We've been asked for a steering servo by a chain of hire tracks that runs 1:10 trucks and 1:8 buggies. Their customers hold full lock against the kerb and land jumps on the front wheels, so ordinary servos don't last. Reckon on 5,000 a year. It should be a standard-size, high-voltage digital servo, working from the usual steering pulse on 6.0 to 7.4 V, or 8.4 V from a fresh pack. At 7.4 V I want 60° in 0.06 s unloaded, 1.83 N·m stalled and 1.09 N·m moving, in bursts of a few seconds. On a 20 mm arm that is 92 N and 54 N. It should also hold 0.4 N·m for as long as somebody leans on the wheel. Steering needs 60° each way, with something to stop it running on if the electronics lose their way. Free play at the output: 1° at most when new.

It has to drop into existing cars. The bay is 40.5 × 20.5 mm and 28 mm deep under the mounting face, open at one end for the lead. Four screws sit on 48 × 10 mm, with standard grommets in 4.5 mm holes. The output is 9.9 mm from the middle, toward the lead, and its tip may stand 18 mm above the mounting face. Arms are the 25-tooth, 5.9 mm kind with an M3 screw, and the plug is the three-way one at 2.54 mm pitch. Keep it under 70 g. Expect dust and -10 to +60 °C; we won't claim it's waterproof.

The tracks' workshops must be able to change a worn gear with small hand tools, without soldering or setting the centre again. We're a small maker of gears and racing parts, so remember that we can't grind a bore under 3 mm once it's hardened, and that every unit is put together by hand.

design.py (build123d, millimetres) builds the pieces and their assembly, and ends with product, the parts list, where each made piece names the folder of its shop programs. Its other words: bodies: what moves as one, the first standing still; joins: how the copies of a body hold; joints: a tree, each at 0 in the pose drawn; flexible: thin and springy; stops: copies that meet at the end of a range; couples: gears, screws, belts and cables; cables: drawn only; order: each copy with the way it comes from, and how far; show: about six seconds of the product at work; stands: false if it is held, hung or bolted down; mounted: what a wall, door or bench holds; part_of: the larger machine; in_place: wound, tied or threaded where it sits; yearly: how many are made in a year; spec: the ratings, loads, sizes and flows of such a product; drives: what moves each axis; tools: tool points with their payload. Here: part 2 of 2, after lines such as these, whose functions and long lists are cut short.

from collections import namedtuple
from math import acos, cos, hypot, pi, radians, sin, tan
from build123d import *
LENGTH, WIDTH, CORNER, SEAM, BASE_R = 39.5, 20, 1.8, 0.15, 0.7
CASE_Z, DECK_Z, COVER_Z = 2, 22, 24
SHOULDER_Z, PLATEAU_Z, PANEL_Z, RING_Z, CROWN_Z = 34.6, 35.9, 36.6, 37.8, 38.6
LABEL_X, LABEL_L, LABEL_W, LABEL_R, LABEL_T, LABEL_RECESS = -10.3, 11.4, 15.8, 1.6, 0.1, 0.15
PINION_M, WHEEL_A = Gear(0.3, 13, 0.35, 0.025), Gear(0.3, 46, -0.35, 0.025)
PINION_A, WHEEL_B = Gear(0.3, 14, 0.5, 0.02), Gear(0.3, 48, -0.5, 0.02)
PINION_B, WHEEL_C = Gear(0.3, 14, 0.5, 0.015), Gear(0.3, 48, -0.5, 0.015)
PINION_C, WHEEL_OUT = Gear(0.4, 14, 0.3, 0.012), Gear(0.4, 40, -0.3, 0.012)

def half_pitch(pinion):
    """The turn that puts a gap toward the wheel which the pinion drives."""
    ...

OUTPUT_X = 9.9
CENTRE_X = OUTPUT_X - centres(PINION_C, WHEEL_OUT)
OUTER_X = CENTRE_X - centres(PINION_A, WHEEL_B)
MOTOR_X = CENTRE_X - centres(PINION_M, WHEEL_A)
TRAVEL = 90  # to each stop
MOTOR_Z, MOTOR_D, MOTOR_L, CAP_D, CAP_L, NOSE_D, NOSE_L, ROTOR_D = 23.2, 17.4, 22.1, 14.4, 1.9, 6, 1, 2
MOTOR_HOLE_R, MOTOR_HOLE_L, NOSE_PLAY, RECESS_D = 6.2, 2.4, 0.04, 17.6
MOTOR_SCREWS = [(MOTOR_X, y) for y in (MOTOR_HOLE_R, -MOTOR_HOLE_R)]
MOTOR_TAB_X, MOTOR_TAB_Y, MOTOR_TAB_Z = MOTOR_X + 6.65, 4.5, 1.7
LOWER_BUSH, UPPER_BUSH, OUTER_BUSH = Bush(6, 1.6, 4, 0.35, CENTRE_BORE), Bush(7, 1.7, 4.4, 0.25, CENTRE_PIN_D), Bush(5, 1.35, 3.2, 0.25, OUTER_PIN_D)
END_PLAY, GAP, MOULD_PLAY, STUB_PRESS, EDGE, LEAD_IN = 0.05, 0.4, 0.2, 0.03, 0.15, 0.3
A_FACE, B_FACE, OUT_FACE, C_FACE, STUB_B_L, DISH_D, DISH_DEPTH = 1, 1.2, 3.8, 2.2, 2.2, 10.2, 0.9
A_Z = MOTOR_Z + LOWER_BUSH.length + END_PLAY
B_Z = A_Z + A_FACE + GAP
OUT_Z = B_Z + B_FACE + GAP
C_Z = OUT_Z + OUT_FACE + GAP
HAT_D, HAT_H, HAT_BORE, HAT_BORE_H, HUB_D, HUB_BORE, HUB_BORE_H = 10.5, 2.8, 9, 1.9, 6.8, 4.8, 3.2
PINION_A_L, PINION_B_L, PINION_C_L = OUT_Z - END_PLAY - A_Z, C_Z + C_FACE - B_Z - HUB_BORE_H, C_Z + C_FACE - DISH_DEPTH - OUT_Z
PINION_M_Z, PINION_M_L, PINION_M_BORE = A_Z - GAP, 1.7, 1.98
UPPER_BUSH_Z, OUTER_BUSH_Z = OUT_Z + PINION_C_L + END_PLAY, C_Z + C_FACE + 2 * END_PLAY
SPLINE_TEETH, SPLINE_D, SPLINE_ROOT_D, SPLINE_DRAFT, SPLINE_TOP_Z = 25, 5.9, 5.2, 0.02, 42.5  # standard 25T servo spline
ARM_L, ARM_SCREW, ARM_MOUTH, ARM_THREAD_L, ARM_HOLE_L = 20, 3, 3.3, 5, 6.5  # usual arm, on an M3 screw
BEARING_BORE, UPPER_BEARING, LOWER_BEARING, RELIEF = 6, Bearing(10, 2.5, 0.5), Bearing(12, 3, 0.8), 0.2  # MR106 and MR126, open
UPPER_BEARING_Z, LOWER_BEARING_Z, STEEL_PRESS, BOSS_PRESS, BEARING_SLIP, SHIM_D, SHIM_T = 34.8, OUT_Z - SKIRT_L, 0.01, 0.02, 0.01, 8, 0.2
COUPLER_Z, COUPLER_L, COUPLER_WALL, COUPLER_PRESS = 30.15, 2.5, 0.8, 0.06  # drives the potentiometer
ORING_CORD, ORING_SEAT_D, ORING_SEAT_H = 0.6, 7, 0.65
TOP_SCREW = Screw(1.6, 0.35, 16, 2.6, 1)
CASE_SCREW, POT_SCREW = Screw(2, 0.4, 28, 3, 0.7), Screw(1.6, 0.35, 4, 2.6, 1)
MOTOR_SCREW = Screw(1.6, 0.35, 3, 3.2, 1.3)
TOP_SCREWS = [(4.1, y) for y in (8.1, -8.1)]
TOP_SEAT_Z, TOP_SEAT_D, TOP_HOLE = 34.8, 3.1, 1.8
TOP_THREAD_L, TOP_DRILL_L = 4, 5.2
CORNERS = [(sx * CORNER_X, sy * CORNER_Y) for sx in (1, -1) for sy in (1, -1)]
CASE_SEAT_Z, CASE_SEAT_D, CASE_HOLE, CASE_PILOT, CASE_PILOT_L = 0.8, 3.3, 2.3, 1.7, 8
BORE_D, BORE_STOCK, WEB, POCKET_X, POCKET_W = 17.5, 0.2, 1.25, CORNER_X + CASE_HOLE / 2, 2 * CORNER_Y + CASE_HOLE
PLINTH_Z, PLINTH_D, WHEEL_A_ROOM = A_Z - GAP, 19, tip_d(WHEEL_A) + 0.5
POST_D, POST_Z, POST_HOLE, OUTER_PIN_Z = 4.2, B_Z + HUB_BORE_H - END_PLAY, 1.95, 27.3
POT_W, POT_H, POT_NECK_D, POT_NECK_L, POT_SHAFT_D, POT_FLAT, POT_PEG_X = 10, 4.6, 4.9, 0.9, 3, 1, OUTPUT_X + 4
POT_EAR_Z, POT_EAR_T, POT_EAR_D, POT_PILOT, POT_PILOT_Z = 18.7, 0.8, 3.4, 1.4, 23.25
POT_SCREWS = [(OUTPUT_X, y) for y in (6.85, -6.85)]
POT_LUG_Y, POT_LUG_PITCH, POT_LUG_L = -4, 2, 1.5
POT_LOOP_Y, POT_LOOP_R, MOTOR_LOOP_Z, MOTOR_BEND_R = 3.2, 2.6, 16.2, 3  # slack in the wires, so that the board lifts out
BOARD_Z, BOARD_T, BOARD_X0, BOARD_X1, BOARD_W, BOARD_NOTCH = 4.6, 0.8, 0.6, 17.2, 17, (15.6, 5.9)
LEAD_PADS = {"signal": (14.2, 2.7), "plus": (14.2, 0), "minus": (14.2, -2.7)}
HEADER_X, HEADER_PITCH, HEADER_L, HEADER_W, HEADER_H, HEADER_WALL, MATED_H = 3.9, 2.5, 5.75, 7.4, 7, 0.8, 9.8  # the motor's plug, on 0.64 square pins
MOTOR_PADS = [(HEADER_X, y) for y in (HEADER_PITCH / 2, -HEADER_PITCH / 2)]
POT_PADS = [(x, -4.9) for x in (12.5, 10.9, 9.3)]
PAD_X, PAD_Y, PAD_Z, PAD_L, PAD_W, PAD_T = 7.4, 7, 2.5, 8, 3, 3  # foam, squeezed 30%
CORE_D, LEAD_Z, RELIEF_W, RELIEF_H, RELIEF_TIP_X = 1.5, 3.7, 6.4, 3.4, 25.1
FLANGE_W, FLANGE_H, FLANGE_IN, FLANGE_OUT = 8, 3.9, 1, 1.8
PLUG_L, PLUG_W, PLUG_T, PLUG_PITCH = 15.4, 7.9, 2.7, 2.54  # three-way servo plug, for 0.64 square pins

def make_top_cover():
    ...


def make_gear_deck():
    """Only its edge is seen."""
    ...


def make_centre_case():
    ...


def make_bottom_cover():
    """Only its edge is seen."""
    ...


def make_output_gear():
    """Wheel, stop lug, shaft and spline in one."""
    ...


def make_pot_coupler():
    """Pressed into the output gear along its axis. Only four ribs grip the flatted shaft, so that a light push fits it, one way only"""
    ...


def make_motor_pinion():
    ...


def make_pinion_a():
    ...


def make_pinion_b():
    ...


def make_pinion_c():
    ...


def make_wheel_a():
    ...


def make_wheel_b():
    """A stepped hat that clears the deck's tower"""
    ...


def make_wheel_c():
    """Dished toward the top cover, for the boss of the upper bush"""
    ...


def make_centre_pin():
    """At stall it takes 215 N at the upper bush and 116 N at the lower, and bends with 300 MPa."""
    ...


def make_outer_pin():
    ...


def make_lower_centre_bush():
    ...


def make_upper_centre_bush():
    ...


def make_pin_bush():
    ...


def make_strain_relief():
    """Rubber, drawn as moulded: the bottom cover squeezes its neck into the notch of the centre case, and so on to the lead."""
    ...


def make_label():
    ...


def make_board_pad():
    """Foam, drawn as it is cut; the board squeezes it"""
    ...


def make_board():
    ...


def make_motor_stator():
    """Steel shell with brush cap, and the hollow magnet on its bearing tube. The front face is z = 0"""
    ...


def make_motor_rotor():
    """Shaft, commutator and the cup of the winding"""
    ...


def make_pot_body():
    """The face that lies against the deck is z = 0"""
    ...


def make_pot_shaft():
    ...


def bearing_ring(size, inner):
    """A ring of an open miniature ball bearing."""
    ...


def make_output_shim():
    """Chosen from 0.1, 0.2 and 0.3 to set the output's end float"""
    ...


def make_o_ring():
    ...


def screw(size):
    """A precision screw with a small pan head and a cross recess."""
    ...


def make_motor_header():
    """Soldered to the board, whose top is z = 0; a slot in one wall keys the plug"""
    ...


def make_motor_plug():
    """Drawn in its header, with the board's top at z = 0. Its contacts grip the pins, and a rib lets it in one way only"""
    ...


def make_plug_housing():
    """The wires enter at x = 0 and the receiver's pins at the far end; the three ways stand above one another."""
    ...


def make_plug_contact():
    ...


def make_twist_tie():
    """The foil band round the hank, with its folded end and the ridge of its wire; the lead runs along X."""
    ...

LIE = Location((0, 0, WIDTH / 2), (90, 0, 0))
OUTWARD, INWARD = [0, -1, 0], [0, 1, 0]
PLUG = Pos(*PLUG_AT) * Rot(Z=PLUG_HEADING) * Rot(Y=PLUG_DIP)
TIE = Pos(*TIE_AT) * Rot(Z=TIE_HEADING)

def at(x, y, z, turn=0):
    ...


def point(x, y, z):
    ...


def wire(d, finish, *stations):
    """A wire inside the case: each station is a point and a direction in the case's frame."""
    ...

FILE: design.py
# The middle core's run from the strain relief, twice round the hank, to the plug: x, y and how far the flat lead has twisted
HANK = [(29.7, -1.8, 30), (31.8, 3.4, 80), (32.5, 10, 140), (33, 18, 180), (33, 28, 180), (33, 38, 180), (32.4, 47, 180), (30.2, 55, 180),
        (28.7, 64.5, 180), (30, 73.6, 180), (33.6, 80.2, 180), (38.2, 81.6, 180), (40.8, 77, 180), (40.4, 68.6, 180), (38.8, 57.3, 180), (37.9, 48.5, 180),
        (38.5, 40, 180), (41, 33.7, 180), (43.2, 27, 180), (43.2, 21, 180), (40.9, 18.8, 180), (38.9, 21.5, 180), (38.4, 28, 180), (36.9, 39, 180), (34.2, 47.3, 180),
        (31.9, 56.5, 180), (30.5, 65, 180), (31.8, 73.2, 180), (34.5, 78, 180), (37.5, 78.6, 180), (39.1, 74, 180), (38.4, 65.2, 180), (36.9, 56, 180),
        (35.9, 47.8, 180), (35, 39.5, 180)]


def headings(spots):
    """The direction at each inner point: that of the circle through it and its two neighbours."""
    return [((b - a) * (c - b).length ** 2 + (c - b) * (b - a).length ** 2).normalized() for a, b, c in zip(spots, spots[1:], spots[2:])]


def lead_core(k, pad, finish):
    """One core of the flat lead, from its pad on the board to its contact; k is its place across the lead."""
    joint, slot, along = Vector(*pad, BOARD_Z - CORE_D / 2), Vector(POCKET_X - FLANGE_IN, k * CORE_D, LEAD_Z), (1, 0, 0)
    chord = (slot - joint).normalized()
    core = wire(CORE_D, finish, (tuple(joint), tuple(chord * 2 * chord.X - along)), (tuple(slot), along), ((RELIEF_TIP_X, k * CORE_D, LEAD_Z), along))
    first, last, up = Vector(point(RELIEF_TIP_X, k * CORE_D, LEAD_Z)), (PLUG * Pos(0, 0, -k * PLUG_PITCH)).position, Vector(0, 0, 1)
    middle = [Vector(x, y, WIDTH / 2) for x, y, _ in HANK]
    spots = [spot + (up * cos(radians(twist)) + up.cross(way) * sin(radians(twist))) * k * CORE_D
             for spot, way, (_, _, twist) in zip(middle, headings([first, *middle, last]), HANK)]
    core["through"] += [["case", list(spot), list(way)] for spot, way in zip(spots, headings([first, *spots, last]))]
    way = list((PLUG * Pos(1, 0, 0)).position - PLUG.position)
    core["through"] += [["case", list((PLUG * Pos(x, 0, -k * PLUG_PITCH)).position), way] for x in (0, 2.2)]
    return core


def pot_wire(k, pad, finish):
    """From a lug of the potentiometer, round a loop of slack, down to its pad; k is its place in the row."""
    (x, y), lug_x, lug_z, pad_z = pad, OUTPUT_X + k * POT_LUG_PITCH, DECK_Z - POT_H - POT_LUG_L, BOARD_Z + BOARD_T
    upper, lower, down = lug_z - POT_LOOP_R, pad_z + POT_LOOP_R, (0, 0, -1)
    return wire(0.8, finish, ((lug_x, POT_LUG_Y, lug_z), down), ((lug_x, POT_LUG_Y + POT_LOOP_R, upper), (0, 1, 0)), ((x, POT_LOOP_Y, upper), (0, 1, 0)),
                ((x, POT_LOOP_Y + POT_LOOP_R, (upper + lower) / 2), down), ((x, POT_LOOP_Y, lower), (0, -1, 0)),
                ((x, y + POT_LOOP_R, lower), (0, -1, 0)), ((x, y, pad_z), down))


def motor_wire(side, pad, finish):
    """From a tab, through the notch in the web, up past the board's edge, and over in a bow of slack to the plug above its pad."""
    tab_y, rise_x, up, down = side * MOTOR_TAB_Y, MOTOR_TAB_X + MOTOR_BEND_R, (0, 0, 1), (0, 0, -1)
    bow = Vector(*pad) - Vector(rise_x, tab_y)
    crest = Vector(rise_x, tab_y, MOTOR_LOOP_Z + bow.length / 2) + bow / 2
    return wire(1, finish, ((MOTOR_TAB_X, tab_y, MOTOR_TAB_Z), (1, 0, 0)), ((rise_x, tab_y, MOTOR_TAB_Z + MOTOR_BEND_R), up), ((rise_x, tab_y, MOTOR_LOOP_Z), up),
                (tuple(crest), tuple(bow.normalized())), ((*pad, MOTOR_LOOP_Z), down), ((*pad, BOARD_Z + BOARD_T + MATED_H), down))


def threads(size, forming=False):
    return [{"male": True, "d": size.d, "pitch": -size.pitch if forming else size.pitch, "from": [0, 0, 0], "to": [0, 0, -size.length]}]


if __name__ == "__main__":
    top_screw, case_screw, pot_screw, motor_screw = screw(TOP_SCREW), screw(CASE_SCREW), screw(POT_SCREW), screw(MOTOR_SCREW)
    pad, contact, flip = make_board_pad(), make_plug_contact(), Rot(X=180)
    assembly = Compound(children=[
        LIE * make_centre_case(),  # Centre case-1
        LIE * make_gear_deck(),  # Gear deck-1
        LIE * make_top_cover(),  # Top cover-1
        LIE * make_bottom_cover(),  # Bottom cover-1
        at(MOTOR_X, 0, MOTOR_Z) * make_motor_stator(),  # Motor stator-1
        at(MOTOR_X, 0, MOTOR_Z) * make_motor_rotor(),  # Motor rotor-1
        *[at(x, y, PLINTH_Z) * motor_screw for x, y in MOTOR_SCREWS],  # Motor screw
        at(MOTOR_X, 0, PINION_M_Z, 180) * make_motor_pinion(),  # Motor pinion-1
        at(CENTRE_X, 0, A_Z) * make_wheel_a(),  # Wheel A-1
        at(CENTRE_X, 0, A_Z, half_pitch(PINION_A)) * make_pinion_a(),  # Pinion A-1
        at(OUTER_X, 0, B_Z) * make_wheel_b(),  # Wheel B-1
        at(OUTER_X, 0, B_Z + HUB_BORE_H, half_pitch(PINION_B)) * make_pinion_b(),  # Pinion B-1
        at(CENTRE_X, 0, C_Z + C_FACE) * flip * make_wheel_c(),  # Wheel C-1
        at(CENTRE_X, 0, OUT_Z + PINION_C_L, half_pitch(PINION_C)) * flip * make_pinion_c(),  # Pinion C-1
        at(OUTPUT_X, 0, OUT_Z) * make_output_gear(),  # Output gear-1
        at(OUTPUT_X, 0, COUPLER_Z) * make_pot_coupler(),  # Pot coupler-1
        at(OUTPUT_X, 0, UPPER_BEARING_Z - SHIM_T) * make_output_shim(),  # Output shim-1
        at(CENTRE_X, 0, MOTOR_Z) * make_centre_pin(),  # Centre pin-1
        at(OUTER_X, 0, OUTER_PIN_Z) * make_outer_pin(),  # Outer pin-1
        at(CENTRE_X, 0, MOTOR_Z + LOWER_BUSH.length) * flip * make_lower_centre_bush(),  # Lower centre bush-1
        at(CENTRE_X, 0, UPPER_BUSH_Z) * make_upper_centre_bush(),  # Upper centre bush-1
        at(OUTER_X, 0, OUTER_BUSH_Z) * make_pin_bush(),  # Pin bush-1
        at(OUTPUT_X, 0, UPPER_BEARING_Z) * bearing_ring(UPPER_BEARING, inner=True),  # Bearing inner ring-1
        at(OUTPUT_X, 0, UPPER_BEARING_Z) * bearing_ring(UPPER_BEARING, inner=False),  # Bearing outer ring-1
        at(OUTPUT_X, 0, LOWER_BEARING_Z) * bearing_ring(LOWER_BEARING, inner=True),  # Lower bearing inner ring-1
        at(OUTPUT_X, 0, LOWER_BEARING_Z) * bearing_ring(LOWER_BEARING, inner=False),  # Lower bearing outer ring-1
        at(OUTPUT_X, 0, UPPER_BEARING_Z + UPPER_BEARING.width + EDGE + ORING_CORD / 2) * make_o_ring(),  # Shaft seal-1
        at(OUTPUT_X, 0, DECK_Z) * make_pot_body(),  # Potentiometer body-1
        at(OUTPUT_X, 0, DECK_Z) * make_pot_shaft(),  # Potentiometer shaft-1
        *[at(x, y, POT_EAR_Z) * flip * pot_screw for x, y in POT_SCREWS],  # Potentiometer screw
        at(0, 0, BOARD_Z) * make_board(),  # Board-1
        at(HEADER_X, 0, BOARD_Z + BOARD_T) * make_motor_header(),  # Motor header-1
        at(HEADER_X, 0, BOARD_Z + BOARD_T) * make_motor_plug(),  # Motor plug-1
        *[at(PAD_X, side * PAD_Y, PAD_Z) * pad for side in (1, -1)],  # Board pad
        LIE * make_strain_relief(),  # Strain relief-1
        *[at(x, y, TOP_SEAT_Z, 25) * top_screw for x, y in TOP_SCREWS],  # Top screw
        *[at(x, y, CASE_SEAT_Z) * flip * case_screw for x, y in CORNERS],  # Case screw
        at(LABEL_X, 0, PANEL_Z - LABEL_RECESS) * make_label(),  # Label-1
        PLUG * make_plug_housing(),  # Plug housing-1
        *[PLUG * Pos(0, 0, k * PLUG_PITCH) * contact for k in (1, 0, -1)],  # Plug contact
        TIE * make_twist_tie(),  # Twist tie-1
    ])

MOTOR = "coreless DC motor 17.4 x 22.1, 7.4 V 12 W, 1.1 Ohm, 20000 rpm, 23.5 mNm at 6.7 A, two M1.6 in its face"
POT = "servo potentiometer 5 kOhm, 220 degree track, 10 x 10, flatted 3 mm shaft"
MR106, MR126 = "ball bearing MR106 6x10x2.5, open, greased", "ball bearing MR126 6x12x3, open, greased"
LEAD = "three-way servo plug, 2.54 pitch, crimped on its lead"
MOTOR_PLUG = "two-way board header and plug, 2.5 pitch, 3 A, keyed, crimped on the motor's wires"
BLACK = "#2b2d30 plastic"


def put(*copies, way=OUTWARD, travel=20):
    return {"put": list(copies), "from": way, "travel": travel}


product = {
    "name": "High-voltage digital servo, standard size",
    "yearly": 5000,
    "pieces": {
        "Top cover": {"folder": "top_cover", "material": "PA6-GF30", "finish": BLACK},
        "Gear deck": {"folder": "gear_deck", "material": "PA6-GF30", "finish": BLACK},
        "Bottom cover": {"folder": "bottom_cover", "material": "PA6-GF30", "finish": BLACK},
        "Centre case": {"folder": "centre_case", "material": "aluminium 6063-T6", "finish": "#3f4347 anodised",
                        "threads": [{"male": False, "d": TOP_SCREW.d, "pitch": TOP_SCREW.pitch, "from": [x, y, DECK_Z], "to": [x, y, DECK_Z - TOP_THREAD_L]} for x, y in TOP_SCREWS]},
        "Output gear": {"folder": "output_gear", "material": "case-hardening steel 16MnCr5", "finish": "nickel"},
        "Motor pinion": {"folder": "motor_pinion", "material": "alloy steel 42CrMo4", "finish": "steel"},
        "Wheel A": {"folder": "wheel_a", "material": "case-hardening steel 16MnCr5", "finish": "steel"},
        "Wheel B": {"folder": "wheel_b", "material": "case-hardening steel 16MnCr5", "finish": "steel"},
        "Wheel C": {"folder": "wheel_c", "material": "case-hardening steel 16MnCr5", "finish": "steel"},
        "Pinion A": {"folder": "pinion_a", "material": "case-hardening steel 16MnCr5", "finish": "steel"},
        "Pinion B": {"folder": "pinion_b", "material": "case-hardening steel 16MnCr5", "finish": "steel"},
        "Pinion C": {"folder": "pinion_c", "material": "case-hardening steel 16MnCr5", "finish": "steel"},
        "Centre pin": {"folder": "centre_pin", "material": "stainless steel 420", "finish": "stainless steel"},
        "Outer pin": {"folder": "outer_pin", "material": "stainless steel 420", "finish": "stainless steel"},
        "Lower centre bush": {"folder": "lower_centre_bush", "material": "brass C360", "finish": "brass"},
        "Upper centre bush": {"folder": "upper_centre_bush", "material": "brass C360", "finish": "brass"},
        "Pin bush": {"folder": "pin_bush", "material": "brass C360", "finish": "brass"},
        "Board": {"folder": "board", "material": "FR4", "finish": "green"},
        "Board pad": {"folder": "board_pad", "material": "foam", "finish": "dark grey foam"},
        "Pot coupler": {"folder": "pot_coupler", "material": "acetal (POM)", "finish": "black plastic"},
        "Strain relief": {"folder": "strain_relief", "material": "rubber NBR", "finish": "black rubber"},
        "Label": {"folder": "label", "material": "PET", "finish": "#aab4be plastic"},
        "Motor stator": {"bought": MOTOR, "material": "steel", "finish": "nickel", "grams": 19,
                         "threads": [{"male": False, "d": MOTOR_SCREW.d, "pitch": MOTOR_SCREW.pitch, "from": [0, y, 0], "to": [0, y, -MOTOR_HOLE_L]} for _, y in MOTOR_SCREWS]},
        "Motor rotor": {"bought": MOTOR, "material": "copper", "finish": "copper", "grams": 3},
        "Motor header": {"bought": MOTOR_PLUG, "material": "PA6", "finish": "white plastic", "grams": 0.3},
        "Motor plug": {"bought": MOTOR_PLUG, "material": "PA6", "finish": "white plastic", "grams": 0.2},
        "Potentiometer body": {"bought": POT, "material": "PBT-GF30", "finish": "black plastic", "grams": 0.9},
        "Potentiometer shaft": {"bought": POT, "material": "brass", "finish": "brass", "grams": 0.5},
        "Bearing inner ring": {"bought": MR106, "material": "bearing steel 100Cr6", "finish": "steel", "grams": 0.2},
        "Bearing outer ring": {"bought": MR106, "material": "bearing steel 100Cr6", "finish": "steel", "grams": 0.4},
        "Lower bearing inner ring": {"bought": MR126, "material": "bearing steel 100Cr6", "finish": "steel", "grams": 0.4},
        "Lower bearing outer ring": {"bought": MR126, "material": "bearing steel 100Cr6", "finish": "steel", "grams": 0.85},
        "Output shim": {"bought": "shim washer 6x8x0.2", "material": "stainless steel 304", "finish": "stainless steel", "grams": 0.03},
        "Shaft seal": {"bought": "ORING 6x0.6"},
        "Motor screw": {"bought": "ISO7045 M1.6x3"},  # set with thread lock
        "Top screw": {"bought": "precision pan head screw M1.6x16, cross recess, with locking patch", "material": "steel", "finish": "blackened steel", "grams": 0.28, "threads": threads(TOP_SCREW)},
        "Case screw": {"bought": "thread-forming precision pan head screw M2x28, cross recess", "material": "steel", "finish": "blackened steel", "grams": 0.65, "threads": threads(CASE_SCREW, True)},
        "Potentiometer screw": {"bought": "thread-forming precision pan head screw M1.6x4, cross recess", "material": "steel", "finish": "zinc steel", "grams": 0.09, "threads": threads(POT_SCREW, True)},
        "Plug housing": {"bought": LEAD, "material": "PA6", "finish": "black plastic", "grams": 0.3},
        "Plug contact": {"bought": LEAD, "material": "brass", "finish": "gold", "grams": 0.06},
        "Twist tie": {"bought": "foil twist tie", "material": "PET", "finish": "gold", "grams": 0.1, "flexible": True},
    },
    "bodies": {
        "case": ["Centre case-1"],
        "output": ["Output gear-1", "Pot coupler-1", "Output shim-1", "Bearing inner ring-1", "Lower bearing outer ring-1", "Potentiometer shaft-1"],
        "gear C": ["Wheel C-1", "Pinion C-1"],
        "gear B": ["Wheel B-1", "Pinion B-1"],
        "gear A": ["Wheel A-1", "Pinion A-1"],
        "rotor": ["Motor rotor-1", "Motor pinion-1"],
    },
    "joins": [
        ["Motor pinion-1", "Motor rotor-1", "press"],
        *[[f"Pinion {k}-1", f"Wheel {k}-1", "press"] for k in "ABC"],
        ["Pot coupler-1", "Output gear-1", "press"],
        ["Potentiometer shaft-1", "Pot coupler-1", "press"],
        ["Lower bearing outer ring-1", "Output gear-1", "press"],
        ["Lower bearing inner ring-1", "Gear deck-1", "press"],
        ["Bearing outer ring-1", "Top cover-1", "press"],
        ["Lower centre bush-1", "Gear deck-1", "press"],
        ["Upper centre bush-1", "Top cover-1", "press"],
        ["Pin bush-1", "Top cover-1", "press"],
        ["Centre pin-1", "Lower centre bush-1", "press"],
        ["Outer pin-1", "Gear deck-1", "press"],
        ["Motor header-1", "Board-1", "glue"],  # soldered
        ["Motor plug-1", "Motor header-1", "press"],
        ["Board pad-1", "Bottom cover-1", "glue"],
        ["Board pad-2", "Bottom cover-1", "glue"],
        ["Label-1", "Top cover-1", "glue"],
    ],
    "joints": [
        {"name": "output", "type": "hinge", "on": "case", "moves": "output", "at": point(OUTPUT_X, 0, UPPER_BEARING_Z), "axis": OUTWARD, "range": [-TRAVEL, TRAVEL]},
        {"name": "gear C", "type": "hinge", "on": "case", "moves": "gear C", "at": point(CENTRE_X, 0, OUT_Z + PINION_C_L / 2), "axis": OUTWARD},
        {"name": "gear B", "type": "hinge", "on": "case", "moves": "gear B", "at": point(OUTER_X, 0, POST_Z + PINION_B_L / 2), "axis": OUTWARD},
        {"name": "gear A", "type": "hinge", "on": "case", "moves": "gear A", "at": point(CENTRE_X, 0, A_Z + PINION_A_L / 2), "axis": OUTWARD},
        {"name": "rotor", "type": "hinge", "on": "case", "moves": "rotor", "at": point(MOTOR_X, 0, MOTOR_Z), "axis": OUTWARD},
    ],
    "stops": [{"joint": "output", "at": end, "between": ["Output gear-1", "Top cover-1"]} for end in (-TRAVEL, TRAVEL)],
    "couples": [
        {"follows": "gear C", "drive": "output", "ratio": -WHEEL_OUT.teeth / PINION_C.teeth, "between": ["Pinion C-1", "Output gear-1"]},
        {"follows": "gear B", "drive": "gear C", "ratio": -WHEEL_C.teeth / PINION_B.teeth, "between": ["Pinion B-1", "Wheel C-1"]},
        {"follows": "gear A", "drive": "gear B", "ratio": -WHEEL_B.teeth / PINION_A.teeth, "between": ["Pinion A-1", "Wheel B-1"]},
        {"follows": "rotor", "drive": "gear A", "ratio": -WHEEL_A.teeth / PINION_M.teeth, "between": ["Motor pinion-1", "Wheel A-1"]},
    ],
    # 118.8 : 1 turns 20000 rpm into 1010 degrees a second. At stall, 0.07 Ohm of lead, bridge and shunt leave the motor 6.3 A and 22.1 mN m;
    # four stages at 92% make that 1.88 N m. With the motor held, teeth and pins leave the output 0.8 degrees of play.
    "drives": [{"joint": "output", "by": ["Motor stator-1", "Motor rotor-1"], "rated": 1.09, "peak": 1.83, "speed": 1000, "brake": False}],
    # The load of 54 N acts at the hole of a 20 mm arm, which the user fits
    "tools": [{"on": "Output gear-1", "at": point(OUTPUT_X + ARM_L, 0, SPLINE_TOP_Z), "payload_kg": 5.5}],
    "part_of": "radio-controlled model car",
    "stands": False,  # in use it is screwed to the chassis by its ears
    "mounted": ["Top cover-1"],
    # Rails: 6.0 to 7.4 V (8.4 V at most; 6.5 A at most) from the receiver, by the lead's red and black cores; 3.3 V, 10 mA, from the board's regulator.
    # Motor: the board's H-bridge (60 A switches, 5 mOhm shunt), by a plug on the board and two wires through the notch in the web. Potentiometer: 3.3 V, the controller's ADC and ground, by three wires.
    # Command pulse: the lead's white core, to a timer input of the controller. There is no brake, fan or stop button.
    "cables": [
        lead_core(1, LEAD_PADS["signal"], "white plastic"),
        lead_core(0, LEAD_PADS["plus"], "#d81e2c plastic"),
        lead_core(-1, LEAD_PADS["minus"], "black plastic"),
        *[motor_wire(side, pad, finish) for side, pad, finish in zip((1, -1), MOTOR_PADS, ("#d81e2c plastic", "black plastic"))],
        *[pot_wire(k, pad, finish) for k, pad, finish in zip((1, 0, -1), POT_PADS, ("#d81e2c plastic", "white plastic", "black plastic"))],
    ],
    # The motor's shell gets heat-conducting paste, and meshes and pins are greased; paste and grease are no pieces
    "order": [
        {"put": ["Centre case-1"]},
        {"group": "motor", "steps": [{"put": ["Motor stator-1", "Motor rotor-1"]}, put("Motor pinion-1")]},
        {"group": "centre pin", "steps": [{"put": ["Lower centre bush-1"]}, put("Centre pin-1")]},
        {"group": "deck", "steps": [{"put": ["Gear deck-1"]}, put("@centre pin"), put("Outer pin-1"), put("@motor", way=INWARD), put("Motor screw-1", "Motor screw-2"),
                                    put("Potentiometer body-1", "Potentiometer shaft-1", way=INWARD), put("Potentiometer screw-1", "Potentiometer screw-2", way=INWARD)]},
        put("@deck", travel=30),
        {"group": "gear A", "steps": [{"put": ["Wheel A-1"]}, put("Pinion A-1")]},
        put("@gear A"),
        {"group": "gear B", "steps": [{"put": ["Wheel B-1"]}, put("Pinion B-1")]},
        put("@gear B"),
        {"group": "output", "steps": [{"put": ["Output gear-1"]}, put("Pot coupler-1", way=INWARD), put("Lower bearing inner ring-1", "Lower bearing outer ring-1", way=INWARD)]},
        put("@output"),
        {"group": "gear C", "steps": [{"put": ["Wheel C-1"]}, put("Pinion C-1", way=INWARD)]},
        put("@gear C"),
        put("Output shim-1"),
        {"group": "cover", "steps": [{"put": ["Top cover-1"]}, put("Upper centre bush-1", "Pin bush-1", "Shaft seal-1", way=INWARD),
                                     put("Bearing inner ring-1", "Bearing outer ring-1", way=INWARD)]},
        put("@cover", travel=25),
        put("Top screw-1", "Top screw-2", travel=25),
        {"group": "board", "steps": [{"put": ["Board-1"]}, put("Motor header-1"), put("Motor plug-1")]},
        put("@board", way=INWARD),
        put("Strain relief-1", way=INWARD),
        {"group": "tray", "steps": [{"put": ["Bottom cover-1"]}, put("Board pad-1", "Board pad-2")]},
        put("@tray", way=INWARD),
        put(*[f"Case screw-{k}" for k in (1, 2, 3, 4)], way=INWARD, travel=32),
        put("Label-1"),
        put("Plug housing-1", "Plug contact-1", "Plug contact-2", "Plug contact-3", way=[0, 0, 1]),
        {"put": ["Twist tie-1"], "in_place": "tied"},
    ],
    "show": [{"move": {"output": 60}, "seconds": 1.2}, {"move": {"output": -60}, "seconds": 1.8}, {"move": {"output": TRAVEL}, "seconds": 1.2},
             {"move": {"output": -TRAVEL}, "seconds": 1.2}, {"move": {"output": 0}, "seconds": 0.8}],
    "spec": {"grams": 62.1, "volts": 7.4, "watts": 12, "mates": [["Output gear-1", "M3"]],
             "loads": [{"joint": "output", "newton_metres": 1.83}, {"on": "Output gear-1", "newtons": 92, "way": [0, 0, -1], "at": point(OUTPUT_X, 0, SPLINE_TOP_Z)}]},
}
